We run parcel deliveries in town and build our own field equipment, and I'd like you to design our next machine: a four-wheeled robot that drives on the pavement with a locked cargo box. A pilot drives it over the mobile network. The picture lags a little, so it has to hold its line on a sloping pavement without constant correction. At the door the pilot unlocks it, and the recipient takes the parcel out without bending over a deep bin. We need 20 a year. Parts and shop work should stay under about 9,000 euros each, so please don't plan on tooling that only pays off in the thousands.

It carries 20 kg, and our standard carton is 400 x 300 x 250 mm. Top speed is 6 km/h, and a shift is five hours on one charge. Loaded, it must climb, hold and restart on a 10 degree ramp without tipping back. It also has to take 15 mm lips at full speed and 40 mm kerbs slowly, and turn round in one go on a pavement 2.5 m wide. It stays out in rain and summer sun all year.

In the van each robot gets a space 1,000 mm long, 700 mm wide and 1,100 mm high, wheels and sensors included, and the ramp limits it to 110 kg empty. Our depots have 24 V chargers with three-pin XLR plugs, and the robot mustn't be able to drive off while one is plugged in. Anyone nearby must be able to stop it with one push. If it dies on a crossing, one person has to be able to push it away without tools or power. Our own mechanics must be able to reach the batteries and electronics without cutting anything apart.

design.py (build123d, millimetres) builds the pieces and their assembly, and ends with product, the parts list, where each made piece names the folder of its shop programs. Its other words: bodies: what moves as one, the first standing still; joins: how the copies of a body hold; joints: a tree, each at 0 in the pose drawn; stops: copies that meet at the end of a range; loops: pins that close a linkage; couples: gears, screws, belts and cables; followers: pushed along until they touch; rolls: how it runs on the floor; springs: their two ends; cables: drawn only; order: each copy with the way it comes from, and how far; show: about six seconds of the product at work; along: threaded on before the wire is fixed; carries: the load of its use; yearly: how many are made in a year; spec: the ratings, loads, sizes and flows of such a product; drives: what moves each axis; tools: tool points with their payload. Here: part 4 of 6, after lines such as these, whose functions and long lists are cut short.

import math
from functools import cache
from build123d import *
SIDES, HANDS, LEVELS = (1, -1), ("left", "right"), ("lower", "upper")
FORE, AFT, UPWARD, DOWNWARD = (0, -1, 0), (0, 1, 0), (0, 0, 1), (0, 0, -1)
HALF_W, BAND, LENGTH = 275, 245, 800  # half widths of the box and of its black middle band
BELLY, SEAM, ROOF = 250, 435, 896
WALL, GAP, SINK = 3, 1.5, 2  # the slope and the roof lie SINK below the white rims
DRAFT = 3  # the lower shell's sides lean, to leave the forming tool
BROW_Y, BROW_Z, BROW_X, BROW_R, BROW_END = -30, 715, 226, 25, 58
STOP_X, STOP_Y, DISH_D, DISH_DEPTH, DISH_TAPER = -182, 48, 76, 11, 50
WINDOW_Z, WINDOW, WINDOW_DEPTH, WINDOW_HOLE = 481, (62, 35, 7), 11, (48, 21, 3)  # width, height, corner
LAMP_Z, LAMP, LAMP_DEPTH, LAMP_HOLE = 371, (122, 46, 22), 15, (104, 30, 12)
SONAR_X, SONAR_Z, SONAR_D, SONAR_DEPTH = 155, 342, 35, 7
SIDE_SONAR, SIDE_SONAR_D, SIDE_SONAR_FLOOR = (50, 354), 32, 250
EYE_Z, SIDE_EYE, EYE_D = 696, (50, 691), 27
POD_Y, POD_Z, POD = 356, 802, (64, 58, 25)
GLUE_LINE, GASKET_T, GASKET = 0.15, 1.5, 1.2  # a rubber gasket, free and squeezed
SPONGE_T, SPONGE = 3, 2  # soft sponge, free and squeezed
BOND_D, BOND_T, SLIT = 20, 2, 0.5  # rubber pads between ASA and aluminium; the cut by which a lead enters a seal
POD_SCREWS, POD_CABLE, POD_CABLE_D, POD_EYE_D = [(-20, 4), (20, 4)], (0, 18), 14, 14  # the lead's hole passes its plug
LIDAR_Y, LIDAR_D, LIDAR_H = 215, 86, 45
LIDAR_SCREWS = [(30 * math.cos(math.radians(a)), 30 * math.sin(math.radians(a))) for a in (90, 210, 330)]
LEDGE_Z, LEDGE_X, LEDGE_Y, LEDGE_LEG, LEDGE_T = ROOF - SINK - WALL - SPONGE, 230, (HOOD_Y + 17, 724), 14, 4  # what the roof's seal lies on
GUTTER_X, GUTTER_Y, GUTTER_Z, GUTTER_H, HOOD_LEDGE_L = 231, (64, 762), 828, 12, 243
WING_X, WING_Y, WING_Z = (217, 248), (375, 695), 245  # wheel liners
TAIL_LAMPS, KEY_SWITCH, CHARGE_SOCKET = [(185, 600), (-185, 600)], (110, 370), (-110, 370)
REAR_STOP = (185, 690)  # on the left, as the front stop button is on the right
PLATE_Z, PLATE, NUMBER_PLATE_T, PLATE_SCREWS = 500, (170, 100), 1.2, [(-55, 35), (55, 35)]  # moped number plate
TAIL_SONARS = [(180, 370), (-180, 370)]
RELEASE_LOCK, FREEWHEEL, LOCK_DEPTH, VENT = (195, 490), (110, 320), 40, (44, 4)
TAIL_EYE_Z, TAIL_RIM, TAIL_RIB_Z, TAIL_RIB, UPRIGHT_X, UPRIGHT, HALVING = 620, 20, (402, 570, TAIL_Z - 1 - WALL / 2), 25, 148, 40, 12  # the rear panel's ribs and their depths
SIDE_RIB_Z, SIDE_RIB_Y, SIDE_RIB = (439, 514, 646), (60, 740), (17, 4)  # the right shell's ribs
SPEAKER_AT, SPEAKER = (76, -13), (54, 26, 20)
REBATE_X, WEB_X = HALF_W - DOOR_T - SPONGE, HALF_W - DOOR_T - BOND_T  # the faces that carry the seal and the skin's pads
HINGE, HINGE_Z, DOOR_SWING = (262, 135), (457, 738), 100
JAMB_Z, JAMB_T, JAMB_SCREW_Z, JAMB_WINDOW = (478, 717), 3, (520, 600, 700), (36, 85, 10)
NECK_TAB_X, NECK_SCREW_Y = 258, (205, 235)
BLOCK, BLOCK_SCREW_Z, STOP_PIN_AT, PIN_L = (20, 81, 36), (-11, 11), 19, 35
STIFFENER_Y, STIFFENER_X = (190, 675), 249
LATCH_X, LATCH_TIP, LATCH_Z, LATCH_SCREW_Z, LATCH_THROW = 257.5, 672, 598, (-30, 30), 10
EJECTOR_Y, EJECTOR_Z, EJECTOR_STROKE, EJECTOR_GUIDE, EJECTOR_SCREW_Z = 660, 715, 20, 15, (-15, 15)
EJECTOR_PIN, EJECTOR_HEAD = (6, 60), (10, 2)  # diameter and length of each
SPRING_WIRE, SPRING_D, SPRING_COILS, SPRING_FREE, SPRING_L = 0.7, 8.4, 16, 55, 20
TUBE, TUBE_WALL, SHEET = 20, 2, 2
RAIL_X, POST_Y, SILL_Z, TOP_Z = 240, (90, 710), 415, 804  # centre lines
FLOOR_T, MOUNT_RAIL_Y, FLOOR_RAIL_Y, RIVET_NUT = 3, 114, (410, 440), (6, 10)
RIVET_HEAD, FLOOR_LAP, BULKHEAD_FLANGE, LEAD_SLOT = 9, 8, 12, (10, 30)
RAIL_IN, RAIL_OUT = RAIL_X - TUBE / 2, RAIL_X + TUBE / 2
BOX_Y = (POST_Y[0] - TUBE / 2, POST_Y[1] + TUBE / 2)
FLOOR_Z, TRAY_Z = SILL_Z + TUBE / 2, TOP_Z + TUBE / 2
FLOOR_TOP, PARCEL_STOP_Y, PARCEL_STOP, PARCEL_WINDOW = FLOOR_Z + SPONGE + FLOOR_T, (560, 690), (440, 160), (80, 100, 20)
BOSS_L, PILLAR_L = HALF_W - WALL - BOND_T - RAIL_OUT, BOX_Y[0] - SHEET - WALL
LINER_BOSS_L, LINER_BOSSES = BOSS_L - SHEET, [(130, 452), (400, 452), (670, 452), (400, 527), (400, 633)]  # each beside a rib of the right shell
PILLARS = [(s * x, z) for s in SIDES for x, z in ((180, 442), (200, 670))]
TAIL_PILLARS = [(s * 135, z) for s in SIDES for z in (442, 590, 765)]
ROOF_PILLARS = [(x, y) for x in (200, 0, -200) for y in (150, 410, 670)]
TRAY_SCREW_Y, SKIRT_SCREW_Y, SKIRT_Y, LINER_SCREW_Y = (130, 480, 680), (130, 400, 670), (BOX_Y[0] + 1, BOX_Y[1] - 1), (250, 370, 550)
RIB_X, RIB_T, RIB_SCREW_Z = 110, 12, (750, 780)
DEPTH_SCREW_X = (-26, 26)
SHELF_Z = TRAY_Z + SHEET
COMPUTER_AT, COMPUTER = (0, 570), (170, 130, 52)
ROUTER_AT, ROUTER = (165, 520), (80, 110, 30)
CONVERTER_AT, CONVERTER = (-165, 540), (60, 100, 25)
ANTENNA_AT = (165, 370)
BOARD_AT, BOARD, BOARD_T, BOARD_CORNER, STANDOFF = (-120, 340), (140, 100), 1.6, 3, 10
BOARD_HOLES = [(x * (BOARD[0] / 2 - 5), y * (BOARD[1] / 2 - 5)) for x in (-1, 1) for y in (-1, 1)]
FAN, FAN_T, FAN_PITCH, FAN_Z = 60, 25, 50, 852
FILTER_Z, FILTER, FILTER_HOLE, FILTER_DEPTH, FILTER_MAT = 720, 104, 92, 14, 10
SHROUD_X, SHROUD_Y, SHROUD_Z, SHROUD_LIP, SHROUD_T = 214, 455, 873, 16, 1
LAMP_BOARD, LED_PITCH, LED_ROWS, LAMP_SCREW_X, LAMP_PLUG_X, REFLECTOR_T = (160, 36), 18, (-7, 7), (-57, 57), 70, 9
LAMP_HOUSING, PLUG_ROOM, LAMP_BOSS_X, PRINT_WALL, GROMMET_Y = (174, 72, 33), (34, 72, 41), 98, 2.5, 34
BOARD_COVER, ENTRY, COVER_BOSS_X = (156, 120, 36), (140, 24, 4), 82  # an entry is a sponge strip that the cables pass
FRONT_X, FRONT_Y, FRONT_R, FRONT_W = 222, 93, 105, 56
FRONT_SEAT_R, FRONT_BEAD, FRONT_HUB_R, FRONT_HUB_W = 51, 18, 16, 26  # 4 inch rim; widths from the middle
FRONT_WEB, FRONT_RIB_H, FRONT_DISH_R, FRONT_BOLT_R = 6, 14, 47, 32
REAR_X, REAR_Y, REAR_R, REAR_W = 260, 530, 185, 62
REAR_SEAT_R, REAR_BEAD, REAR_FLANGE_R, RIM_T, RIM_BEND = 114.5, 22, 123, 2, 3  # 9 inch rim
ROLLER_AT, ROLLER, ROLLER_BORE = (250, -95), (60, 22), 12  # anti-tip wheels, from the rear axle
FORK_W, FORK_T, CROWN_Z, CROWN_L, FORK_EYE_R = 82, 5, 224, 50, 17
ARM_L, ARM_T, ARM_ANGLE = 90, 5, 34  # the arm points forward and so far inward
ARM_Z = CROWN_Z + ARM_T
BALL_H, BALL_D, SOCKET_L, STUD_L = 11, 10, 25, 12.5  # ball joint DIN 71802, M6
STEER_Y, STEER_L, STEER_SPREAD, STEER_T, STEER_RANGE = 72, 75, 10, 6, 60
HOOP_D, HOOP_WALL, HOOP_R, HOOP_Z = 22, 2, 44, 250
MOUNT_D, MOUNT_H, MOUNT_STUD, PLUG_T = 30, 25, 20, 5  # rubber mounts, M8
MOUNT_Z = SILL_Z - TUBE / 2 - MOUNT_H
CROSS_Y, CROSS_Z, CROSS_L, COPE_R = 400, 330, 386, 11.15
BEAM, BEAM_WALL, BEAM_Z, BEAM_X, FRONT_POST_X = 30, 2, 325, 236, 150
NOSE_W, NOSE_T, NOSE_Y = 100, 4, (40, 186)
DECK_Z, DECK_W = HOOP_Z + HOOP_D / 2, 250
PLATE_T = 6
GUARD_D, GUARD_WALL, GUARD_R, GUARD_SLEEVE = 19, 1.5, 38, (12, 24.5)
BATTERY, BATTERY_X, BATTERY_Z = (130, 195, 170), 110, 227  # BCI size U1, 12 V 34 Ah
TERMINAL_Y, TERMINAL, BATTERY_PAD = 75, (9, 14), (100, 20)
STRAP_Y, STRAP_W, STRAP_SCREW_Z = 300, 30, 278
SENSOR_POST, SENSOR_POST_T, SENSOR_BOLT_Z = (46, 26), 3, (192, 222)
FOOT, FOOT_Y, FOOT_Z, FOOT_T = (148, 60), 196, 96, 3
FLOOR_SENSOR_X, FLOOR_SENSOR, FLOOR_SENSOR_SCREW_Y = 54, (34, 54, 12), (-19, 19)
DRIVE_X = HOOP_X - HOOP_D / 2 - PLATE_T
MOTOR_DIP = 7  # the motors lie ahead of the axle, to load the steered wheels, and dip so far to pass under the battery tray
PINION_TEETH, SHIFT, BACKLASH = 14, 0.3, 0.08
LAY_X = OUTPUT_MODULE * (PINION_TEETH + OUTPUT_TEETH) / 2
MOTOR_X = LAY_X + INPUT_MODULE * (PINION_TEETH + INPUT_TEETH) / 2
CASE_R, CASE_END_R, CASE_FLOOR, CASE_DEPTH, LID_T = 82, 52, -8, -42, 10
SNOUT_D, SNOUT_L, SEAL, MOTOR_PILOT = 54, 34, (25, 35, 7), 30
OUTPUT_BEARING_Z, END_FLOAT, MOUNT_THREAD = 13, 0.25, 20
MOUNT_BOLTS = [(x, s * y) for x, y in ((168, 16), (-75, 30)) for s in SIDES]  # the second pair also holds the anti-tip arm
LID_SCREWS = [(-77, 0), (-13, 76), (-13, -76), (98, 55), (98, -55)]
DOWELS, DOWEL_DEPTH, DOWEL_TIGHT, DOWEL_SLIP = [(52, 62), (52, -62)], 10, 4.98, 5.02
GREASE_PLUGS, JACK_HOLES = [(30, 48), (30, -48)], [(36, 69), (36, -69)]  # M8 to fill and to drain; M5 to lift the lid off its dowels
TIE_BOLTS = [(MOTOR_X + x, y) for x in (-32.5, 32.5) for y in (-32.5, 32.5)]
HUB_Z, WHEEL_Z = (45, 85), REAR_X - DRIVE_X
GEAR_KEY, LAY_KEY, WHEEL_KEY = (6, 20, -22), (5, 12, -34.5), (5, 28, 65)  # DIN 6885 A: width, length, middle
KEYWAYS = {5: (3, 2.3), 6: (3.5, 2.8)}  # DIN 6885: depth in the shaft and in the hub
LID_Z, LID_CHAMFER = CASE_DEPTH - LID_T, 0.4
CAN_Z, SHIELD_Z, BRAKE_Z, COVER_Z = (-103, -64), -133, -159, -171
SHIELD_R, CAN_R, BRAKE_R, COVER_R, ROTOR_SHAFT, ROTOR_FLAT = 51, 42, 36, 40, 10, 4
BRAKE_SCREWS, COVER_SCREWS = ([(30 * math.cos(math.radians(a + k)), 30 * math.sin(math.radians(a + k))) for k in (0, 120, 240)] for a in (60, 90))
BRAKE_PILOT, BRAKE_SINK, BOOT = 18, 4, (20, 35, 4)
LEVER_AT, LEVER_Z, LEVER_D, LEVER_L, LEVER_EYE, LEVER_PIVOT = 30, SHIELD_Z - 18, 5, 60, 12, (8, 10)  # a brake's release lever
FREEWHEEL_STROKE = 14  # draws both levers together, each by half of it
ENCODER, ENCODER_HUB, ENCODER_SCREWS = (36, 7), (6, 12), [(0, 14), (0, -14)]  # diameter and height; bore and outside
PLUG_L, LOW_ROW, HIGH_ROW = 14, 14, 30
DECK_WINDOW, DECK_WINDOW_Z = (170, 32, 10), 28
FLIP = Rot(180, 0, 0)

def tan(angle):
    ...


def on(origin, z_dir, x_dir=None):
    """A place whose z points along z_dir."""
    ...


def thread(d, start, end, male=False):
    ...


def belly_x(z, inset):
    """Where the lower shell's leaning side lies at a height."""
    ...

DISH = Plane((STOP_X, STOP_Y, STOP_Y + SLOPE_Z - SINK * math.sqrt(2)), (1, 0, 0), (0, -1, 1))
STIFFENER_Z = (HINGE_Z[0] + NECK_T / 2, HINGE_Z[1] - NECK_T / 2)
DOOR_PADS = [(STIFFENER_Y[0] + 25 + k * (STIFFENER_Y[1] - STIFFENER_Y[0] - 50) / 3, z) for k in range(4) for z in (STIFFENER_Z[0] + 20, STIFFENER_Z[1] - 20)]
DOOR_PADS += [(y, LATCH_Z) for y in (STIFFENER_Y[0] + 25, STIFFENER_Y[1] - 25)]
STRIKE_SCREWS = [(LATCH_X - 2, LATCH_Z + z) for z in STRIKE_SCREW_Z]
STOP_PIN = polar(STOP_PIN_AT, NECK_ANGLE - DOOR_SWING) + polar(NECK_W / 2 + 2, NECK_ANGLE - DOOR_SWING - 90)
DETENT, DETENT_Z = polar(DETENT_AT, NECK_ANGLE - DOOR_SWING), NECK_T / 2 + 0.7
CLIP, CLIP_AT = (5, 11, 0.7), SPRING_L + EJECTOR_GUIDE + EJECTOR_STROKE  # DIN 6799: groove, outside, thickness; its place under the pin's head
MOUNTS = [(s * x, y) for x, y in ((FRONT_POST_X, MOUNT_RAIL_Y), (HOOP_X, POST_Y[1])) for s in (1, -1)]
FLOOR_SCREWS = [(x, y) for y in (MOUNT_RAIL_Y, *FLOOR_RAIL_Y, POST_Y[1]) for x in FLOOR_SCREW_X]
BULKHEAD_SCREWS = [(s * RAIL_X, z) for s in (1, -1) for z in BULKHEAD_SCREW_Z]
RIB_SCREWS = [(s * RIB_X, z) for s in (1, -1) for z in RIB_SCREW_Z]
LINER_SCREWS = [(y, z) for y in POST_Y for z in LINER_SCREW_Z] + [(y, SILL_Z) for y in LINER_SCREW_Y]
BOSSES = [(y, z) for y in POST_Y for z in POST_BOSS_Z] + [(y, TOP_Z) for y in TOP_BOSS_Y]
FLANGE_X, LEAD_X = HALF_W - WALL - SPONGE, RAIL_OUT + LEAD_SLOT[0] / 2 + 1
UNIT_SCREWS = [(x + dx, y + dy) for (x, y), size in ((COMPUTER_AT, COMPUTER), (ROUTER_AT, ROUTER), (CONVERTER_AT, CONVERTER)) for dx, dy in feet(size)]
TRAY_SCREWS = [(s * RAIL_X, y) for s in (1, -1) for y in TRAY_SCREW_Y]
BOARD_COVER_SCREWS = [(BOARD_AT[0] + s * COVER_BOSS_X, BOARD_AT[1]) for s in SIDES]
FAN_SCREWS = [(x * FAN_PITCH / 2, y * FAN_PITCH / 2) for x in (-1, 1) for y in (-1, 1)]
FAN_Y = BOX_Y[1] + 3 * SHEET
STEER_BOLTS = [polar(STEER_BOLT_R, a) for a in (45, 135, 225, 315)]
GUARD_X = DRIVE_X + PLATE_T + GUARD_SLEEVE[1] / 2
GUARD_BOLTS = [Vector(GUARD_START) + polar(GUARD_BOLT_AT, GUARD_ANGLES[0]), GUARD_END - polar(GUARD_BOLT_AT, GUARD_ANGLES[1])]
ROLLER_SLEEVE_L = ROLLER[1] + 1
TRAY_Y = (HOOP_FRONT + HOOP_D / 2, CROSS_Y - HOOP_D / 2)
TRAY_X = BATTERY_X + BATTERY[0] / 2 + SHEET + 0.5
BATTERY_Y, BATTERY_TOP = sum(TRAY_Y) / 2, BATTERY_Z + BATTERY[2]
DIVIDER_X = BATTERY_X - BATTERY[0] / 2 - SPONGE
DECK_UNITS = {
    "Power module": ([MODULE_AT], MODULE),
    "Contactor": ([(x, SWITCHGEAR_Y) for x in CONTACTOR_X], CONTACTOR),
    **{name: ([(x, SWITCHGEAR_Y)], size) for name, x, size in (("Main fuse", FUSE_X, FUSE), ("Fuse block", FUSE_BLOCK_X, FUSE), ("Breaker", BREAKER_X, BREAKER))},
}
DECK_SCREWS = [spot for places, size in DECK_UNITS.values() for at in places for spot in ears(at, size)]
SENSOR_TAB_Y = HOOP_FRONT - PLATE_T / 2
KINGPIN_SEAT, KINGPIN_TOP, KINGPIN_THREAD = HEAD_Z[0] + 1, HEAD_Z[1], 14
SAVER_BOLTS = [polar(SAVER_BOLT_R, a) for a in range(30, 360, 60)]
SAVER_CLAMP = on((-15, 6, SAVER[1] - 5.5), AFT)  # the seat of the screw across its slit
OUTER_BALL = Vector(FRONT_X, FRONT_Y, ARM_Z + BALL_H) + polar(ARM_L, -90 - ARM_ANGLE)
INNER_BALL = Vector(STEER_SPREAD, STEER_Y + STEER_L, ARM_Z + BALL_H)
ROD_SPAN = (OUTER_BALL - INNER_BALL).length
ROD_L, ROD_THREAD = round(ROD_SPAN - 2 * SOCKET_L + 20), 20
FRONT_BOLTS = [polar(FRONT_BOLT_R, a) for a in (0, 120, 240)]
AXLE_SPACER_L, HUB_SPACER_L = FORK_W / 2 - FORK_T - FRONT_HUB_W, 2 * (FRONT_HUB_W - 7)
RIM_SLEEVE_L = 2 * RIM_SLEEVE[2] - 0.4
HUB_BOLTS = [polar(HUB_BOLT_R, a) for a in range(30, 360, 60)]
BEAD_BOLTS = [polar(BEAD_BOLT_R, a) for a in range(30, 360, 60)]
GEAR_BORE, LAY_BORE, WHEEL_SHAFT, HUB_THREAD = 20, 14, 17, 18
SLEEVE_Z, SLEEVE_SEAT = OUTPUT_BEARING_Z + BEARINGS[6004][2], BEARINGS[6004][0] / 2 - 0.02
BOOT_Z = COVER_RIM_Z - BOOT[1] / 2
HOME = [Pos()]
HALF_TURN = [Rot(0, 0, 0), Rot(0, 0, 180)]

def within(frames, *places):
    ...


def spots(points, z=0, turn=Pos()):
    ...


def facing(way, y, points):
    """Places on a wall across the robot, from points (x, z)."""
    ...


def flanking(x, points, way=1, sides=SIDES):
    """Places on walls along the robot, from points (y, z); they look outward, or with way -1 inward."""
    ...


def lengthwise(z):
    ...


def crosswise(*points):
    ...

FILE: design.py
def key_place(key, shaft_d):
    return Pos(shaft_d / 2 - KEYWAYS[key[0]][0], 0, key[2])


TO_MOTOR = Vector(FORE).rotate(Axis.X, MOTOR_DIP)
DRIVES = [on((s * DRIVE_X, REAR_Y, REAR_R), (s, 0, 0), TO_MOTOR) for s in SIDES]
LAYSHAFTS = within(DRIVES, Pos(LAY_X, 0) * Rot(0, 0, 180 / PINION_TEETH))
MOTORS = within(DRIVES, Pos(MOTOR_X, 0) * Rot(0, 0, 180))  # their leads and release levers point aft
LEVERS = within(MOTORS, Pos(LEVER_AT, 0, LEVER_Z))
LEVER_SWING = math.degrees(FREEWHEEL_STROKE / 2 / LEVER_L)
REAR_WHEELS = within(DRIVES, Pos(0, 0, WHEEL_Z))
FORKS = [Pos(s * FRONT_X, FRONT_Y) for s in SIDES]
FRONT_WHEELS = flanking(FRONT_X, [(FRONT_Y, FRONT_R)])
STEERING = Pos(0, STEER_Y, DECK_Z + NOSE_T) * Rot(0, 0, 90)
SAVER_PLACE = Pos(0, STEER_Y, ARM_Z) * Rot(0, 0, 90)
BALLS = [[Vector(s * p.X, p.Y, p.Z) for p in (INNER_BALL, OUTER_BALL)] for s in SIDES]
ROD_ENDS = [(a, (b - a).normalized()) for pair in BALLS for a, b in (pair, pair[::-1])]
PLATE_X = (DRIVE_X, -DRIVE_X - PLATE_T)
ROLLERS = flanking(DRIVE_X + 2 * PLATE_T, [(REAR_Y + ROLLER_AT[0], REAR_R + ROLLER_AT[1])])
ENCODERS = within(MOTORS, Pos(0, 0, BRAKE_Z) * FLIP)
HINGES = [Pos(*HINGE, z) for z in HINGE_Z]
DETENTS = within(HINGES, Pos(DETENT.X, DETENT.Y, DETENT_Z))
LATCH_PLACE = Pos(LATCH_X, LATCH_TIP, LATCH_Z)
EJECTOR = on((WEB_X - SHEET - EJECTOR_HEAD[1], EJECTOR_Y, EJECTOR_Z), (1, 0, 0))
LAMP_BOSSES = [(s * LAMP_BOSS_X, LAMP_Z) for s in SIDES]
PODS = flanking(HALF_W + GASKET, [(POD_Y, POD_Z)])
LAMP_Y = LAMP_DEPTH + WALL + 2
LAMP_PLACE = facing(FORE, LAMP_Y + REFLECTOR_T + BOARD_T, [(0, LAMP_Z)])
SKIRT_RAILS = within([Pos(0, sum(SKIRT_Y) / 2)], *HALF_TURN)
NUMBER_PLATE = facing(AFT, LENGTH, [(0, PLATE_Z)])
STOP_PLACE = DISH.location * Pos(0, 0, -DISH_DEPTH)
REAR_STOP_PLACE = facing(AFT, LENGTH, [REAR_STOP])[0]
REAR_PARTS = [*TAIL_LAMPS, KEY_SWITCH, CHARGE_SOCKET, RELEASE_LOCK, FREEWHEEL, REAR_STOP]
FREEWHEEL_PLACE = facing(AFT, LENGTH, [FREEWHEEL])
FLOOR_SENSORS = [Pos(s * FLOOR_SENSOR_X, FOOT_Y, FOOT_Z + FOOT_T) for s in SIDES]
BOARD_PLACE = Pos(*BOARD_AT, TRAY_Z + STANDOFF)
FAN_PLACE = facing(FORE, FAN_Y - SHEET, [(0, FAN_Z)])
FILTER_PLACE = facing(AFT, LENGTH, [(0, FILTER_Z)])
DECK_TOP, ROOF_TOP = DECK_Z + SHEET, ROOF - SINK
PAD_Z = BATTERY_Z + 15
LIDAR_PLACE = Pos(0, LIDAR_Y, ROOF_TOP + GASKET)
BULKHEAD_Y = (BOX_Y[0] - SHEET, BOX_Y[1] + SHEET)  # their outer faces

AT = {
    # Chassis
    "Frame hoop": HOME,
    "Cross tube": [Pos(0, CROSS_Y, HOOP_Z) * Rot(90, 0, 0), Pos(0, POST_Y[1], CROSS_Z)],
    "Nose bracket": HOME,
    "Lock stop": HOME,
    "Front beam": [Pos(0, MOUNT_RAIL_Y, BEAM_Z)],
    "Head tube": FORKS,
    "Leg stay": [Pos(s * FRONT_POST_X, 0) for s in SIDES],
    "Front post": spots(MOUNTS[:2], BEAM_Z + BEAM / 2),
    "Post plug": spots(MOUNTS, MOUNT_Z - PLUG_T),
    "Drive plate": [on((x, REAR_Y, REAR_R), (1, 0, 0)) for x in PLATE_X],
    "Guard tab": [Pos(x, 0) for x in PLATE_X],
    "Battery tray": HOME,
    "Battery divider": HOME,
    "Power deck": HOME,
    "Sensor tab": HOME,
    "Guard": [Pos(s * GUARD_X, 0) for s in SIDES],
    "Guard sleeve": flanking(DRIVE_X + PLATE_T, [(p.X, p.Y) for p in GUARD_BOLTS]),
    "Guard screw": flanking(GUARD_X + GUARD_SLEEVE[1] / 2, [(p.X, p.Y) for p in GUARD_BOLTS]),
    "Sensor post": HOME,
    "Sensor foot": [Pos(0, FOOT_Y, FOOT_Z)],
    "Sensor post screw": facing(FORE, SENSOR_TAB_Y - SENSOR_POST_T, [(0, z) for z in SENSOR_BOLT_Z]),
    "Floor sensor": FLOOR_SENSORS,
    "Floor sensor screw": within(FLOOR_SENSORS, *(Pos(0, y, -FOOT_T) * FLIP for y in FLOOR_SENSOR_SCREW_Y)),
    "Battery": [Pos(s * BATTERY_X, BATTERY_Y, BATTERY_Z) for s in SIDES],
    "Terminal boot": [Pos(s * BATTERY_X, BATTERY_Y + t * TERMINAL_Y, BATTERY_TOP) * Rot(0, 0, 90 + 90 * s) for s in SIDES for t in SIDES],
    "Battery pad": [
        *facing(AFT, TRAY_Y[0] + SHEET, [(s * BATTERY_X, PAD_Z) for s in SIDES]), *facing(FORE, TRAY_Y[1] - SHEET, [(s * BATTERY_X, PAD_Z) for s in SIDES]),
        *flanking(DIVIDER_X, [(BATTERY_Y, PAD_Z)]), *spots([(s * BATTERY_X, STRAP_Y) for s in SIDES], BATTERY_TOP + SPONGE, FLIP),
    ],
    "Battery strap": HOME,
    "Strap pad": flanking(TRAY_X, [(STRAP_Y, STRAP_SCREW_Z)]),
    "Strap screw": flanking(TRAY_X + PLATE_T + SHEET, [(STRAP_Y, STRAP_SCREW_Z)]),
    "Cable grommet": facing(FORE, POST_Y[1] - HOOP_D / 2 - SHEET, [(0, DECK_TOP + DECK_WINDOW_Z)]),
    **{name: spots(places, DECK_TOP) for name, (places, _) in DECK_UNITS.items()},
    "Deck screw": spots(DECK_SCREWS, DECK_TOP + 3),
    "Rubber mount": spots(MOUNTS, MOUNT_Z),
    # Drive units
    "Gear case": DRIVES,
    "Gear lid": DRIVES,
    "Lid dowel": within(DRIVES, *spots(DOWELS, CASE_DEPTH + DOWEL_DEPTH, FLIP)),
    "Lid screw": within(DRIVES, *spots(LID_SCREWS, LID_Z, FLIP)),
    "Grease plug": within(DRIVES, *spots(GREASE_PLUGS, LID_Z, FLIP)),
    "Output shaft": DRIVES,
    "Output gear": DRIVES,
    "Output gear key": within(DRIVES, key_place(GEAR_KEY, GEAR_BORE)),
    "Output bearing": within(DRIVES, Pos(0, 0, OUTPUT_BEARING_Z)),
    "Tail bearing": within(DRIVES, Pos(0, 0, CASE_DEPTH) * FLIP),
    "Shaft seal": within(DRIVES, Pos(0, 0, SNOUT_L - SEAL[2])),
    "Seal sleeve": within(DRIVES, Pos(0, 0, SLEEVE_Z)),
    "Layshaft": LAYSHAFTS,
    "Input gear": LAYSHAFTS,
    "Input gear key": within(LAYSHAFTS, key_place(LAY_KEY, LAY_BORE)),
    "Layshaft bearing": within(LAYSHAFTS, Pos(0, 0, CASE_FLOOR), Pos(0, 0, CASE_DEPTH) * FLIP),
    **{name: MOTORS for name in ("Motor flange", "Motor stator", "Brush holder", "Armature", "Brake", "Brake disc", "Brake cover")},
    "Tie bolt": within(DRIVES, *spots(TIE_BOLTS, SHIELD_Z, FLIP)),
    "Brake screw": within(MOTORS, *spots(BRAKE_SCREWS, BRAKE_Z + BRAKE_SINK, FLIP)),
    "Brake gasket": within(MOTORS, Pos(0, 0, SHIELD_Z) * FLIP),
    "Brake lever": LEVERS,
    "Brake boot": within(MOTORS, on((COVER_R + 0.5, 0, BOOT_Z), (1, 0, 0))),
    "Cover screw": within(MOTORS, *spots(COVER_SCREWS, COVER_Z, FLIP)),
    "Encoder": ENCODERS,
    "Encoder hub": ENCODERS,
    "Encoder screw": within(ENCODERS, *spots(ENCODER_SCREWS, ENCODER[1])),
    "Mount bolt": within(DRIVES, *spots(MOUNT_BOLTS[:2], PLATE_T)),
    # Anti-tip wheels
    "Anti-tip arm": [on((x + s * PLATE_T, REAR_Y, REAR_R), (1, 0, 0)) for x, s in zip(PLATE_X, SIDES)],
    "Anti-tip bolt": within(DRIVES, *spots(MOUNT_BOLTS[2:], 2 * PLATE_T)),
    "Anti-tip sleeve": ROLLERS,
    "Anti-tip wheel": within(ROLLERS, Pos(0, 0, (ROLLER_SLEEVE_L - ROLLER[1]) / 2)),
    "Anti-tip washer": within(ROLLERS, Pos(0, 0, ROLLER_SLEEVE_L)),
    "Anti-tip screw": within(ROLLERS, Pos(0, 0, ROLLER_SLEEVE_L + 1.6)),
    "Anti-tip nut": within(ROLLERS, Pos(0, 0, -PLATE_T) * FLIP),
    # Rear wheels
    "Wheel key": within(DRIVES, key_place(WHEEL_KEY, WHEEL_SHAFT)),
    "Wheel hub": DRIVES,
    "Rear rim": within(REAR_WHEELS, Rot(0, 180, 0), Pos()),
    "Rear tyre": REAR_WHEELS,
    "Wheel screw": within(REAR_WHEELS, *spots(HUB_BOLTS, RIM_T)),
    "Bead screw": within(REAR_WHEELS, *spots(BEAD_BOLTS, RIM_T)),
    "Bead nut": within(REAR_WHEELS, *spots(BEAD_BOLTS, -RIM_T, FLIP)),
    "Hub washer": within(DRIVES, Pos(0, 0, HUB_Z[1])),
    "Hub screw": within(DRIVES, Pos(0, 0, HUB_Z[1] + 4)),
    "Wheel disc": REAR_WHEELS,
    "Disc seal": within(REAR_WHEELS, Pos(0, 0, REAR_BEAD + RIM_T + SPONGE) * FLIP),
    # Forks and front wheels
    "Fork": FORKS,
    "Crown doubler": FORKS,
    "Kingpin": FORKS,
    "Steering arm": [fork * Pos(0, 0, CROWN_Z) * Rot(0, 0, -90 - s * ARM_ANGLE) for fork, s in zip(FORKS, SIDES)],
    "Lower kingpin bearing": within(FORKS, Pos(0, 0, KINGPIN_SEAT)),
    "Upper kingpin bearing": within(FORKS, Pos(0, 0, KINGPIN_TOP) * FLIP),
    "Kingpin nut": within(FORKS, Pos(0, 0, KINGPIN_TOP)),
    "Front rim": within(FRONT_WHEELS, FLIP, Pos()),
    "Front tyre": FRONT_WHEELS,
    "Rim sleeve": within(FRONT_WHEELS, Pos(0, 0, -RIM_SLEEVE_L / 2)),
    "Rim screw": within(FRONT_WHEELS, *spots(FRONT_BOLTS, FRONT_WEB)),
    "Rim nut": within(FRONT_WHEELS, *spots(FRONT_BOLTS, -FRONT_WEB, FLIP)),
    "Wheel bearing": within(FRONT_WHEELS, *(turn * Pos(0, 0, HUB_SPACER_L / 2) for turn in (FLIP, Pos()))),
    "Hub spacer": within(FRONT_WHEELS, Pos(0, 0, -HUB_SPACER_L / 2)),
    "Axle spacer": within(FRONT_WHEELS, *(turn * Pos(0, 0, FRONT_HUB_W) for turn in (FLIP, Pos()))),
    "Axle bolt": within(FRONT_WHEELS, FLIP * Pos(0, 0, FORK_W / 2)),
    "Axle nut": within(FRONT_WHEELS, Pos(0, 0, FORK_W / 2)),
    # Steering
    "Steering motor": [STEERING],
    "Steering shaft": [STEERING],
    "Steering motor screw": within([STEERING], *spots(STEER_BOLTS, -NOSE_T, FLIP)),
    "Saver hub": [SAVER_PLACE],
    "Saver flange": [SAVER_PLACE],
    "Steering lever": [SAVER_PLACE * Pos(0, 0, -STEER_T)],
    "Saver screw": within([SAVER_PLACE], *spots(SAVER_BOLTS, -STEER_T, FLIP)),
    "Saver clamp screw": [SAVER_PLACE * SAVER_CLAMP],
    "Lever washer": spots([(0, STEER_Y)], ARM_Z - STEER_T, FLIP),
    "Lever screw": spots([(0, STEER_Y)], ARM_Z - STEER_T - 1.5, FLIP),
    "Ball stud": [Pos(ball) for ball, _ in ROD_ENDS],
    "Ball socket": [on(ball, (0, 0, 1), way) for ball, way in ROD_ENDS],
    "Ball stud nut": [Pos(ball.X, ball.Y, ARM_Z - t) * FLIP for pair in BALLS for ball, t in zip(pair, (STEER_T, ARM_T))],
    "Tie rod": [on(ball + way * (ROD_SPAN - ROD_L) / 2, way, (0, 0, 1)) for ball, way in ROD_ENDS[::2]],
    "Rod nut": [on(ball + way * SOCKET_L, way, (0, 0, 1)) for ball, way in ROD_ENDS],
    # Box frame
    "Sill rail": lengthwise(SILL_Z),
    "Top rail": lengthwise(TOP_Z),
    "Cross rail": crosswise((POST_Y[0], SILL_Z), *((y, TOP_Z) for y in POST_Y)),
    "Floor rail": crosswise(*((y, SILL_Z) for y in FLOOR_RAIL_Y)),
    "Front mount rail": crosswise((MOUNT_RAIL_Y, SILL_Z)),
    "Rear mount rail": crosswise((POST_Y[1], SILL_Z)),
    "Hinge post": [Pos(RAIL_X, POST_Y[0], FLOOR_Z)],
    "Latch post": [Pos(RAIL_X, POST_Y[1], FLOOR_Z)],
    "Liner post": [Pos(-RAIL_X, y, FLOOR_Z) * Rot(0, 0, 180) for y in POST_Y],
    **{name: HOME for name in ("Floor seal", "Front floor", "Rear floor", "Parcel stop", "Front bulkhead", "Rear bulkhead", "Liner", "Electronics tray", "Partition seal", "Shroud", "Air duct")},
    "Side seal": flanking(FLANGE_X, [(y + way * (BULKHEAD_FLANGE / 2 + SHEET), (SEAM + TRAY_Z) / 2) for y, way in zip(BOX_Y, (-1, 1))], sides=[1]),
    "Rivet nut": spots(FLOOR_SCREWS, FLOOR_Z),
    "Floor screw": spots(FLOOR_SCREWS, FLOOR_TOP),
    "Bulkhead screw": facing(FORE, BULKHEAD_Y[0], BULKHEAD_SCREWS) + facing(AFT, BULKHEAD_Y[1], BULKHEAD_SCREWS),
    "Liner screw": flanking(RAIL_OUT + SHEET, LINER_SCREWS, sides=[-1]),
    "Tray screw": [Pos(x, y, SHELF_Z + SHROUD_T * (y > SHROUD_Y)) for x, y in TRAY_SCREWS],
    "Crush sleeve": spots(MOUNTS, FLOOR_Z, FLIP),
    "Box washer": spots(MOUNTS, FLOOR_Z),
    "Box screw": spots(MOUNTS, FLOOR_Z + 1.6),
    # Electronics
    "Computer": spots([COMPUTER_AT], SHELF_Z),
    "Router": spots([ROUTER_AT], SHELF_Z),
    "Converter": spots([CONVERTER_AT], SHELF_Z),
    "Unit screw": spots(UNIT_SCREWS, TRAY_Z, FLIP),
    "Antenna": spots([ANTENNA_AT], SHELF_Z),
    "Safety board": [BOARD_PLACE],
    "Standoff": within([BOARD_PLACE], *spots(BOARD_HOLES, -STANDOFF)),
    "Board screw": within([BOARD_PLACE], *spots(BOARD_HOLES, BOARD_T)),
    "Board cover": spots([BOARD_AT], SHELF_Z),
    "Board cover screw": spots(BOARD_COVER_SCREWS, TRAY_Z, FLIP),
    **{name: facing(FORE, BOARD_AT[1] + s * (BOARD_COVER[1] - PRINT_WALL) / 2, [(BOARD_AT[0], SHELF_Z)]) for name, s in (("Front cable entry", -1), ("Rear cable entry", 1))},
    "Fan": FAN_PLACE,
    "Fan screw": within(FAN_PLACE, *spots(FAN_SCREWS, FAN_T)),
    "Duct gasket": within(FILTER_PLACE, Pos(0, 0, -WALL - SPONGE)),
    "Air filter": FILTER_PLACE,
    "Filter mat": FILTER_PLACE,
    "Speaker": spots([SPEAKER_AT], BROW_Z + WALL),
    "Depth camera": facing(FORE, BULKHEAD_Y[0], [(0, WINDOW_Z)]),
    "Depth camera screw": facing(AFT, BOX_Y[0], [(x, WINDOW_Z) for x in DEPTH_SCREW_X]),
    # Covers
    **{name: HOME for name in ("Lower shell", "Left shell", "Right shell", "Front panel", "Hood", "Brow grille", "Stop prop", "Roof", "Roof seal", "Rear panel", "Tail rim")},
    "Tail upright": [Pos(s * UPRIGHT_X, 0) for s in SIDES],
    "Tail rib": [Pos(0, 0, z) for z in TAIL_RIB_Z],
    "Side rib": [Pos(0, 0, z) for z in SIDE_RIB_Z],
    "Skirt rail": SKIRT_RAILS,
    "Skirt tape": within(SKIRT_RAILS, on((belly_x(SILL_Z, WALL + BOND_T), 0, SILL_Z), (1, 0, -tan(DRAFT)))),
    "Wheel liner": within([Pos(0, sum(WING_Y) / 2)], *HALF_TURN),
    "Skirt screw": [Pos(s * RAIL_X, y, SILL_Z - TUBE / 2 - SHEET - WALL * (y > WING_Y[0])) * FLIP for s in SIDES for y in SKIRT_SCREW_Y],
    "Arch lip": within([Pos(0, REAR_Y)], *HALF_TURN),
    "Sonar cup": within([Pos(0, SIDE_SONAR[0])], *HALF_TURN),
    "Boss": flanking(RAIL_OUT, BOSSES),
    "Boss pad": flanking(RAIL_OUT + BOSS_L, BOSSES),
    "Boss screw": flanking(RAIL_OUT - TUBE_WALL, BOSSES, -1),
    "Liner boss": flanking(RAIL_OUT + SHEET, LINER_BOSSES, sides=[-1]),
    "Liner boss pad": flanking(RAIL_OUT + BOSS_L, LINER_BOSSES, sides=[-1]),
    "Liner boss screw": flanking(RAIL_OUT, LINER_BOSSES, -1, [-1]),
    "Pillar": facing(FORE, BULKHEAD_Y[0], PILLARS) + facing(AFT, BULKHEAD_Y[1], TAIL_PILLARS) + spots(ROOF_PILLARS, SHELF_Z),
    "Pillar screw": facing(AFT, BOX_Y[0], PILLARS) + facing(FORE, BOX_Y[1], TAIL_PILLARS) + spots(ROOF_PILLARS, TRAY_Z, FLIP),
    "Hood rib": [Pos(s * RIB_X, 0) for s in SIDES],
    "Hood ledge": [Pos(s * HOOD_LEDGE_L / 2, 0) for s in SIDES],
    "Gutter": within([Pos(0, sum(GUTTER_Y) / 2)], *HALF_TURN),
    "Side ledge": [Pos(0, sum(LEDGE_Y) / 2) * Rot(0, 0, angle) for angle in (0, 180)],
    "Rib screw": facing(AFT, BOX_Y[0], RIB_SCREWS),
    "Pod": PODS,
    "Pod gasket": within(PODS, Pos(0, 0, -GASKET_T)),
    "Pod screw": within(PODS, *spots(POD_SCREWS, -WALL - GASKET, FLIP)),
    "Pod camera": within(PODS, on((0, 7 - POD[1] / 2, 12), FORE)),
    "Camera": flanking(HALF_W - WALL, [SIDE_EYE]) + facing(FORE, WALL, [(0, EYE_Z)]) + facing(AFT, LENGTH - WALL, [(0, TAIL_EYE_Z)]),
    "Sonar": flanking(SIDE_SONAR_FLOOR - WALL, [SIDE_SONAR]) + facing(FORE, SONAR_DEPTH + WALL, [(s * SONAR_X, SONAR_Z) for s in SIDES]) + facing(AFT, LENGTH - WALL, TAIL_SONARS),
    "Window": facing(FORE, WINDOW_DEPTH + WALL + 2, [(0, WINDOW_Z)]),
    "Lamp lens": facing(FORE, LAMP_Y, [(0, LAMP_Z)]),
    "Reflector": within(LAMP_PLACE, Pos(0, 0, BOARD_T)),
    "Lamp board": LAMP_PLACE,
    "Lamp screw": within(LAMP_PLACE, *(Pos(x, 0) * FLIP for x in LAMP_SCREW_X)),
    "Lamp gasket": facing(AFT, WALL, [(0, LAMP_Z)]),
    "Lamp boss": facing(FORE, WALL + BOSS_L, LAMP_BOSSES),
    "Lamp housing": facing(AFT, WALL + SPONGE, [(0, LAMP_Z)]),
    "Lamp housing screw": facing(AFT, WALL + BOSS_L + 4, LAMP_BOSSES),
    "Lamp grommet": [Pos(-LAMP_PLUG_X, GROMMET_Y, LAMP_Z + LAMP_HOUSING[1] / 2)],
    "Stop switch": [STOP_PLACE, REAR_STOP_PLACE],
    "Stop button": [STOP_PLACE, REAR_STOP_PLACE],
    "Tail lamp": facing(AFT, LENGTH, TAIL_LAMPS),
    "Key switch": facing(AFT, LENGTH, [KEY_SWITCH]),
    "Charge socket": facing(AFT, LENGTH, [CHARGE_SOCKET]),
    "Release lock": facing(AFT, LENGTH, [RELEASE_LOCK]),
    "Freewheel guide": FREEWHEEL_PLACE,
    "Freewheel handle": FREEWHEEL_PLACE,
    "Panel nut": facing(FORE, LENGTH - WALL, REAR_PARTS) + [STOP_PLACE * Pos(0, 0, -WALL) * FLIP],
    "Number plate": NUMBER_PLATE,
    "Plate screw": within(NUMBER_PLATE, *spots(PLATE_SCREWS, NUMBER_PLATE_T)),
    "Plate nut": within(NUMBER_PLATE, *spots(PLATE_SCREWS, -WALL, FLIP)),
    "Lidar": [LIDAR_PLACE],
    "Lidar gasket": [LIDAR_PLACE * Pos(0, 0, -GASKET_T)],
    "Lidar screw": within([LIDAR_PLACE], *spots(LIDAR_SCREWS, -WALL - GASKET, FLIP)),
    # Door
    **{name: HOME for name in ("Door skin", "Door stiffener", "Door spacer", "Door rebate", "Door sill", "Door lintel", "Door jamb", "Door seal", "Strike plate", "Ejector block")},
    "Jamb screw": facing(AFT, POST_Y[0] + TUBE / 2 + JAMB_T, [(RAIL_X, z) for z in JAMB_SCREW_Z]),

    "Door pad": flanking(WEB_X, DOOR_PADS, sides=[1]),
    "Strike screw": facing(FORE, STIFFENER_Y[1] - SHEET, STRIKE_SCREWS),
    "Hinge block": HINGES,
    "Hinge arm": HINGES,
    "Hinge pin": within(HINGES, Pos(0, 0, -PIN_L / 2)),
    "Stop pin": within(HINGES, *spots([STOP_PIN], -PIN_L / 2)),
    "Detent": DETENTS,
    "Detent ball": DETENTS,
    "Hinge screw": flanking(RAIL_OUT - TUBE_WALL, [(POST_Y[0], z + dz) for z in HINGE_Z for dz in BLOCK_SCREW_Z], -1, [1]),
    "Door screw": [place for z, turn in ((STIFFENER_Z[0] + SHEET, Pos()), (STIFFENER_Z[1] - SHEET, FLIP)) for place in spots([(NECK_TAB_X, y) for y in NECK_SCREW_Y], z, turn)],
    "Latch": [LATCH_PLACE],
    "Latch bolt": [LATCH_PLACE],
    "Latch screw": flanking(RAIL_OUT - TUBE_WALL, [(POST_Y[1], LATCH_Z + dz) for dz in LATCH_SCREW_Z], -1, [1]),
    "Ejector pin": [EJECTOR],
    "Ejector spring": [EJECTOR * Pos(0, 0, -SPRING_L)],
    "Ejector clip": [EJECTOR * Pos(0, 0, -CLIP_AT - CLIP[2])],
    "Ejector screw": facing(FORE, POST_Y[1] - TUBE / 2 - 5, [(RAIL_X, EJECTOR_Z + dz) for dz in EJECTOR_SCREW_Z]),
}
RINGED = {"Output bearing": 6004, "Tail bearing": 6902, "Layshaft bearing": 6900, "Lower kingpin bearing": 6804, "Upper kingpin bearing": 6001, "Wheel bearing": 608}
AT |= {f"{name} {which} ring": AT[name] for name in RINGED for which in ("inner", "outer")}


# ================================================================ Words of the product
STEEL, PIN_STEEL, GEAR_STEEL, STAINLESS = "structural steel S355", "alloy steel 42CrMo4", "case-hardening steel 16MnCr5", "stainless steel 304"
FOAM = "foam"  # soft closed-cell EPDM sponge, 10 kPa when squeezed by a third
TAPE = "foam"  # double-sided acrylic foam tape, for bonding panels
ALLOY, SHEET_ALLOY, PROFILE = "aluminium 6061-T6", "aluminium 5052-H32", "aluminium 6063-T6"
WHITE, WHITE_PAINT, COAL, GREY, BLACK, ZINC = "#e8e9ec plastic", "#e8e9ec paint", "#1b1d21 plastic", "#3a3d44 paint", "black paint", "zinc steel"
MOTOR = "permanent-magnet DC motor 24 V 200 W, 3900 rpm, with a pinion of 14 teeth, module 1"
BRAKE = "spring-applied brake 24 V 10 W, 2 N m, with release lever and release switch"
GEARMOTOR = "geared DC servo motor 24 V 40 W, 8 N m, 15 rpm, with a planetary head for 30 N m and an absolute encoder"
SAVER_COUPLING = "sealed ball-detent overload coupling, single position, set to 25 N m, with keyed clamping hub 14"
BALL_JOINT = "ball joint DIN 71802 AS 10, M6"
STOP = "one-piece emergency stop switch 24 V 3 A, two positively opening contacts, latching, M22, 22 deep, with flying lead, IP65"
SHAFT_ENCODER = "capacitive hollow-shaft encoder 5 V, 256 counts"
PLUNGER = "ball plunger M8 x 16, stainless, 36 to 60 N"
LATCH = "slam latch 24 V 8 W, 60 N, with sprung bolt, one-way motor, door switch and release cable"
PULL_HANDLE = "self-locking T handle M22 with release button, stroke 14, for a sheathed cable"
INLET_FILTER = "louvred air inlet filter with a G3 mat, IP54, snap-in, for a cut-out of 92 x 92"


def made(name, material, finish, **words):
    return {"folder": name.lower().replace(" ", "_").replace("-", "_"), "material": material, "finish": finish, **words}


def unit(name, finish, material, grams, threads=()):
    return {"bought": name, "finish": finish, "material": material, "grams": grams, **({"threads": threads} if threads else {})}


def tapped_in(d, points, start, end):
    return [thread(d, (*tuple(p)[:2], start), (*tuple(p)[:2], end)) for p in points]


def barrel(length):
    return [thread(22, (0, 0, 0), (0, 0, -length), True)]


def every(*names):
    return [f"{name}-{k + 1}" for name in names for k in range(len(AT[name]))]


def share(k, *names, of=2):
    """The k-th share of the copies of each piece; of two, 0 is the left side's and 1 the right's."""
    return [copy for name in names for n in [len(AT[name]) // of] for copy in every(name)[k * n : (k + 1) * n]]


def panel_share(name, panel):
    """The pillars of one panel, or their screws."""
    rear, roof = len(PILLARS), len(PILLARS + TAIL_PILLARS)
    return every(name)[{"front": slice(rear), "rear": slice(rear, roof), "roof": slice(roof, None)}[panel]]


def rings(name, k, of=2):
    return share(k, f"{name} inner ring", f"{name} outer ring", of=of)


def joined(how, first, second):
    """Joins two lists of copies pair by pair; each copy of the shorter list serves its share of the longer."""
    count = max(len(first), len(second))
    return [[first[k * len(first) // count], second[k * len(second) // count], how] for k in range(count)]


def hinge(name, parent, body, at, axis, **words):
    return {"name": name, "type": "hinge", "on": parent, "moves": body, "at": list(at), "axis": list(axis), **words}


def slide(name, body, at, axis, travel, **words):
    return {"name": name, "type": "slide", "on": "frame", "moves": body, "at": list(at), "axis": list(axis), "range": [0, travel], **words}


def put(copies, way=None, travel=40):
    return {"put": [copies] if isinstance(copies, str) else copies, **({"from": list(way), "travel": travel} if way else {})}


def along(copies, *path):
    return {**put(copies), "path": [list(move) for move in path]}


def group(name, way, travel, *steps):
    return [{"group": name, "steps": list(steps)}, put(f"@{name}", way, travel)]


def cable(d, *corners, finish="black rubber", bend=None, ends=("frame", "frame")):
    """A cable, straight between its corners and bent at each, to three and a half diameters if no radius is given; ends names the bodies that it joins."""
    points = [Vector(corner) for corner in corners]
    ways = [(b - a).normalized() for a, b in zip(points, points[1:])]
    through = [(ends[0], points[0], ways[0])]
    for point, before, after in zip(points[1:], ways, ways[1:]):
        lead = (bend or 3.5 * d) * tan(before.get_angle(after) / 2)
        through += [("frame", point - before * lead, before), ("frame", point + after * lead, after)]
    return {"d": d, "finish": finish, "through": [[body, list(point), list(way)] for body, point, way in [*through, (ends[1], points[-1], ways[-1])]]}


# ---------------------------------------------------------------- Order of assembly
def chassis_steps():
    return [
        put("Frame hoop-1"),
        along("Cross tube-1", (0, -150, 0), (0, 0, 60)),
        put("Cross tube-2", UPWARD, 80),
        put("Nose bracket-1", UPWARD),
        put("Lock stop-1", DOWNWARD),
        put(every("Leg stay"), UPWARD),
        put("Front beam-1", UPWARD),
        put(every("Head tube"), FORE),
        put(every("Front post"), UPWARD),
        put(every("Post plug"), UPWARD),
        put(every("Drive plate"), DOWNWARD, 150),
        put(every("Guard tab"), (0, 1, -1)),
        put("Sensor tab-1", DOWNWARD),
        *group("battery tray", UPWARD, 180, put("Battery tray-1"), put("Battery divider-1", UPWARD), *(put(f"Strap pad-{k + 1}", (s, 0, 0)) for k, s in enumerate(SIDES))),
        put("Power deck-1", UPWARD, 130),
        *group("sensor bracket", DOWNWARD, 100, put("Sensor foot-1"), put("Sensor post-1", UPWARD), put(every("Floor sensor"), UPWARD), put(every("Floor sensor screw"), DOWNWARD)),
        put(every("Sensor post screw"), FORE),
    ]


def drive_steps(k):
    out, back, hand = (SIDES[k], 0, 0), (-SIDES[k], 0, 0), HANDS[k]
    one = lambda *names: share(k, *names)
    lay_key = (AT["Input gear key"][k] * Pos(1, 0, 0)).position - AT["Input gear key"][k].position
    # The bearings are pressed onto the shafts by their inner rings; both shafts then slip into the case together, in mesh.
    layshaft = [put(one("Layshaft")), put(one("Input gear key"), lay_key, 10), put(one("Input gear"), back), put(rings("Layshaft bearing", 2 * k, 4), out), put(rings("Layshaft bearing", 2 * k + 1, 4), back)]
    output_shaft = [put(one("Output shaft")), put(one("Output gear key"), TO_MOTOR, 10), put(one("Output gear"), back), put(rings("Output bearing", k), out, 90), put(rings("Tail bearing", k), back)]
    anti_tip = [put(one("Anti-tip arm")), *(put(one(f"Anti-tip {name}"), out, 50) for name in ("sleeve", "wheel", "washer", "screw")), put(one("Anti-tip nut"), back)]
    return [
        *group(
            f"{hand} drive", DOWNWARD, 200,
            put(one("Gear case")),
            *group(f"{hand} gears", back, 150, *output_shaft, *group(f"{hand} layshaft", TO_MOTOR, 80, *layshaft)),
            put(one("Lid dowel"), back),
            put(one("Gear lid"), back),
            put(one("Lid screw", "Grease plug"), back),
            put(one("Shaft seal"), out, 90),
            put(one("Seal sleeve"), out, 90),
            put(one("Motor flange", "Motor stator", "Brush holder", "Armature"), back),
            put(one("Tie bolt"), back, 100),
            put(one("Brake gasket"), back),
            put(one("Brake", "Brake disc", "Brake lever"), back),
            put(one("Brake screw"), back),
            put(one("Encoder", "Encoder hub"), back),
            put(one("Encoder screw"), back),
            *group(f"{hand} brake cover", back, 50, put(one("Brake cover")), put(one("Brake boot"), -TO_MOTOR)),
            put(one("Cover screw"), back, 60),
        ),
        put(one("Mount bolt"), out),
        *group(f"{hand} anti-tip", out, 70, *anti_tip),
        put(one("Anti-tip bolt"), out),
        *group(f"{hand} guard", out, 70, put(one("Guard")), put(one("Guard sleeve"), out)),
        put(one("Guard screw"), out),
    ]


def rear_wheel_steps(k):
    out, back = (SIDES[k], 0, 0), (-SIDES[k], 0, 0)
    one = lambda *names: share(k, *names)
    inner, outer = one("Rear rim")
    wheel = [put(one("Wheel hub")), put(inner, out, 50), put(one("Rear tyre"), out, 70), put(outer, out), put(one("Wheel screw", "Bead screw"), out), put(one("Bead nut"), back)]
    return [
        put(one("Wheel key"), TO_MOTOR, 10),
        *group(f"{HANDS[k]} rear wheel", out, 90, *wheel),
        put(one("Hub washer"), out),
        put(one("Hub screw"), out),
        *group(f"{HANDS[k]} wheel disc", out, 50, put(one("Wheel disc")), put(one("Disc seal"), back)),
    ]


def fork_steps(k):
    out, back = (SIDES[k], 0, 0), (-SIDES[k], 0, 0)
    one = lambda *names: share(k, *names)
    return [
        put(rings("Lower kingpin bearing", k), DOWNWARD),
        *group(f"{HANDS[k]} fork", DOWNWARD, 190, put(one("Fork")), put(one("Crown doubler"), DOWNWARD, 140), put(one("Steering arm"), UPWARD), put(one("Kingpin"), UPWARD)),
        put(rings("Upper kingpin bearing", k), UPWARD),
        put(one("Kingpin nut"), UPWARD),
        put(one("Ball stud nut")[1], DOWNWARD),
        *group(
            f"{HANDS[k]} front wheel", DOWNWARD, 140,
            put(one("Front rim")[0]),
            put(one("Rim sleeve"), out),
            put(one("Front tyre"), out, 70),
            put(one("Front rim")[1], out),
            put(one("Rim screw"), out),
            put(one("Rim nut"), back),
            put(rings("Wheel bearing", 2 * k, 4), back),
            put(one("Hub spacer"), out, 60),
            put(rings("Wheel bearing", 2 * k + 1, 4), out),
            put(one("Axle spacer")[0], back),
            put(one("Axle spacer")[1], out),
        ),
        put(one("Axle bolt"), back, 100),
        put(one("Axle nut"), out),
    ]


def steering_steps():
    def tie_rod(k):
        ends = [(n, -ROD_ENDS[n][1]) for n in (2 * k, 2 * k + 1)]
        nuts = [put(f"Rod nut-{n + 1}", way) for n, way in ends]
        return group(f"{HANDS[k]} tie rod", UPWARD, 30, put(share(k, "Tie rod")), *nuts, *(put(share(n, "Ball socket", "Ball stud", of=4), way) for n, way in ends))

    return [
        put(every("Steering motor", "Steering shaft"), UPWARD, 100),
        put(every("Steering motor screw"), DOWNWARD),
        *group(
            "linkage", DOWNWARD, 150,
            put("Steering lever-1"),
            put(every("Saver hub", "Saver flange"), UPWARD),
            put(every("Saver screw"), DOWNWARD),
            *tie_rod(0), *tie_rod(1),
            put(every("Ball stud nut")[::2], DOWNWARD),
        ),
        put("Lever washer-1", DOWNWARD),
        put("Lever screw-1", DOWNWARD),
        put("Saver clamp screw-1", (-1, 0, 0), 30),
    ]


def power_steps():
    pads = every("Battery pad")
    return [
        put(every(*DECK_UNITS), UPWARD, 130),
        put(every("Deck screw"), UPWARD),
        along("Cable grommet-1", (0, -10, 0), (0, 0, 100)),
        *(along(pad, way, (0, 0, 100)) for pad, way in zip(pads, [(0, 20, 0)] * 2 + [(0, -20, 0)] * 2 + [(20 * s, 0, 0) for s in SIDES])),
        put(every("Battery"), UPWARD, 180),
        put(every("Terminal boot"), UPWARD),
        *group("battery strap", UPWARD, 160, put("Battery strap-1"), put(pads[-2:], DOWNWARD, 150)),
        *(put(f"Strap screw-{k + 1}", (s, 0, 0)) for k, s in enumerate(SIDES)),
        put(every("Rubber mount"), UPWARD),
    ]


def box_steps():
    """Every post and rib that carries a cover is screwed on while the frame is still open."""
    left, right = (1, 0, 0), (-1, 0, 0)
    tub = [put("Lower shell-1")]
    for k, s in enumerate(SIDES):
        tub += [put(share(k, name), (-s, 0, 0), 60) for name in ("Skirt tape", "Skirt rail")]
        tub += [put(share(k, "Arch lip"), (s, 0, 0), 60), put(share(k, "Sonar cup"), (-s, 0, 0)), put(f"Sonar-{k + 1}", (-s, 0, 0))]
    front = [put([*panel_share("Pillar", "front"), *every("Hood rib", "Depth camera")], FORE), put([*panel_share("Pillar screw", "front"), *every("Rib screw", "Depth camera screw")], AFT)]
    rear = [put(panel_share("Pillar", "rear"), AFT), put(panel_share("Pillar screw", "rear"), FORE)]
    return group(
        "box", UPWARD, 260,
        put("Sill rail-1"),
        put(["Cross rail-1", *every("Front mount rail", "Floor rail", "Rear mount rail")], UPWARD),
        put("Sill rail-2", UPWARD),
        put(every("Hinge post", "Latch post", "Liner post", "Door sill"), UPWARD),
        put(every("Top rail"), UPWARD),
        put(every("Cross rail")[1:], UPWARD),
        put("Door lintel-1", left),
        put(every("Crush sleeve"), UPWARD),
        put(every("Rivet nut"), UPWARD),
        along("Floor seal-1", (0, 0, 60), (0, 0, 200)),
        put(every("Hinge block"), left),
        put(every("Hinge screw"), right),
        put(every("Hinge arm"), AFT, 60),
        put(every("Hinge pin", "Stop pin"), UPWARD),
        put(every("Detent", "Detent ball"), UPWARD, 20),
        put("Door jamb-1", left),
        put(every("Jamb screw"), AFT),
        put(every("Latch", "Latch bolt"), left),
        put(every("Latch screw"), right),
        *group("ejector", FORE, 40, put("Ejector block-1"), put("Ejector spring-1", left), put("Ejector pin-1", left, 70), put("Ejector clip-1", FORE, 15)),
        put(every("Ejector screw"), FORE),
        *group("liner", right, 40, put("Liner-1"), put(every("Liner boss"), right), put(every("Liner boss screw"), left), put(every("Liner boss pad"), right)),
        put(every("Liner screw"), right),
        *(put(share(k, name), (s, 0, 0)) for k, s in enumerate(SIDES) for name in ("Boss", "Boss pad")),
        *(along(share(k, "Boss screw"), (-s * 100, 0, 0), (0, 0, -30), (0, -LENGTH, 0)) for k, s in enumerate(SIDES)),
        *group("front bulkhead", FORE, 40, put("Front bulkhead-1"), *front, put("Side seal-1", left)),
        put(share(0, "Bulkhead screw"), FORE),
        *group("rear bulkhead", AFT, 40, put("Rear bulkhead-1"), *rear, put("Side seal-2", left)),
        put(share(1, "Bulkhead screw"), AFT),
        *group("lower shell", DOWNWARD, 200, *tub),
        *(along(share(k, "Wheel liner"), (0, 0, -2), (-s * 20, 0, 0), (0, 0, -200)) for k, s in enumerate(SIDES)),
        put(every("Skirt screw"), DOWNWARD),
    ) + [
        *(along(share(k, name), (0, 0, 80), (0, run, 0)) for name in ("Box washer", "Box screw") for k, run in enumerate((100, -100))),
        {"group": "rear floor", "steps": [put("Rear floor-1"), put("Parcel stop-1", UPWARD)]},
        *(along(floor, (0, 0, 5), (0, run, 0), (0, 0, 55), (520, 0, 0)) for floor, run in (("Front floor-1", 170), ("@rear floor", -100))),
        *(along(share(k, "Floor screw"), (0, 0, 80), (0, run, 0)) for k, run in enumerate((100, -100))),
        *group(
            "electronics", UPWARD, 160,
            put("Electronics tray-1"),
            put(every("Standoff"), DOWNWARD),
            put("Safety board-1", UPWARD),
            put(every("Board screw"), UPWARD),
            put(every("Front cable entry", "Rear cable entry"), UPWARD),
            put("Board cover-1", UPWARD),
            put(every("Board cover screw"), DOWNWARD),
            put("Partition seal-1", UPWARD, 80),
            put("Fan-1", FORE),
            put("Air duct-1", AFT),
            put(every("Fan screw"), FORE, 50),
            put([*every("Computer", "Router", "Converter", "Antenna"), *panel_share("Pillar", "roof")], UPWARD),
            put([*every("Unit screw"), *panel_share("Pillar screw", "roof")], DOWNWARD),
        ),
        put("Duct gasket-1", AFT),
        put("Shroud-1", UPWARD, 80),
        put(every("Tray screw"), UPWARD),
    ]


def cover_steps():
    """Each cover is set to its seams and bonded in place to its posts; from then on it comes off by their screws, from inside the locked bay."""
    def side(k, *more):
        out, back = (SIDES[k], 0, 0), (-SIDES[k], 0, 0)
        pod = group(f"{HANDS[k]} pod", out, 40, put(share(k, "Pod")), along(f"Pod camera-{k + 1}", (0, 0, 14), (-SIDES[k] * 40, 0, 0)), put(share(k, "Pod gasket"), back))
        shell = [put(f"{HANDS[k].title()} shell-1"), put([*share(k, "Side ledge", "Gutter"), f"Camera-{k + 1}"], back, 60), *pod, put(share(k, "Pod screw"), back), *more]
        return group(f"{HANDS[k]} shell", out, 80, *shell)

    left, right = (1, 0, 0), (-1, 0, 0)
    return [
        *group(
            "front panel", FORE, 100,
            put("Front panel-1"),
            put([*share(1, "Sonar", of=3), "Camera-3", "Window-1", "Lamp lens-1", "Lamp gasket-1", *every("Lamp boss")], AFT),
            put("Reflector-1", AFT),
            put("Lamp board-1", AFT),
            put(every("Lamp screw"), AFT),
            put("Lamp housing-1", AFT, 50),
            put(every("Lamp housing screw"), AFT),
            put("Lamp grommet-1", UPWARD),
        ),
        *group(
            "rear panel", AFT, 100,
            put("Rear panel-1"),
            *(put(every(name), FORE, 50) for name in ("Tail rim", "Tail rib", "Tail upright")),
            put(every("Air filter", "Filter mat"), AFT),
            put([*share(2, "Sonar", of=3), "Camera-4"], FORE),
            put(every("Tail lamp", "Key switch", "Charge socket", "Release lock", "Freewheel guide", "Freewheel handle", "Number plate"), AFT, 50),
            put(["Stop switch-2", "Stop button-2"], AFT, 50),
            put(every("Plate screw"), AFT),
            put([*every("Panel nut")[:-1], *every("Plate nut")], FORE, 50),
        ),
        *group(
            "hood", FORE, 160,
            put("Hood-1"),
            put(["Stop switch-1", "Stop button-1"], DISH.z_dir),
            put(every("Panel nut")[-1], -DISH.z_dir),
            put("Stop prop-1", -DISH.z_dir, 60),
            *(put(copy, DOWNWARD, 150) for copy in every("Hood ledge")),
            *group("brow grille", DOWNWARD, 40, put("Brow grille-1"), put("Speaker-1", UPWARD)),
        ),
        *side(1, put(every("Side rib"), left)),
        *side(0, put("Door spacer-1", right), put("Door rebate-1", right)),
        put("Door seal-1", left),
        *group(
            "roof", UPWARD, 100,
            put("Roof-1"),
            put("Roof seal-1", DOWNWARD),
            *group("lidar", UPWARD, 40, put("Lidar-1"), put("Lidar gasket-1", DOWNWARD)),
            put(every("Lidar screw"), DOWNWARD),
        ),
        {"group": "door frame", "steps": [put("Door stiffener-1"), put("Strike plate-1", AFT), put(every("Strike screw"), FORE), put(every("Door pad"), left)]},
        along("@door frame", (0, -6.5, 0), (60, 0, 0)),
        along(share(0, "Door screw"), (0, 0, 100), (0, 100, 0)),
        along(share(1, "Door screw"), (0, 0, -100), (0, 100, 0)),
        put("Door skin-1", left),
    ]


# ---------------------------------------------------------------- Harness
RED, ORANGE = "red rubber", "orange rubber"
LOW_LANE, HIGH_LANE = SHELF_Z + LOW_ROW, SHELF_Z + HIGH_ROW


def from_plug(origin, plug, run):
    """A cable's diameter, the back of its plug, and a corner so far out from it."""
    at, way, d = plug
    back = Vector(origin) + Vector(at) + Vector(way) * PLUG_L
    return d, back, back + Vector(way) * run
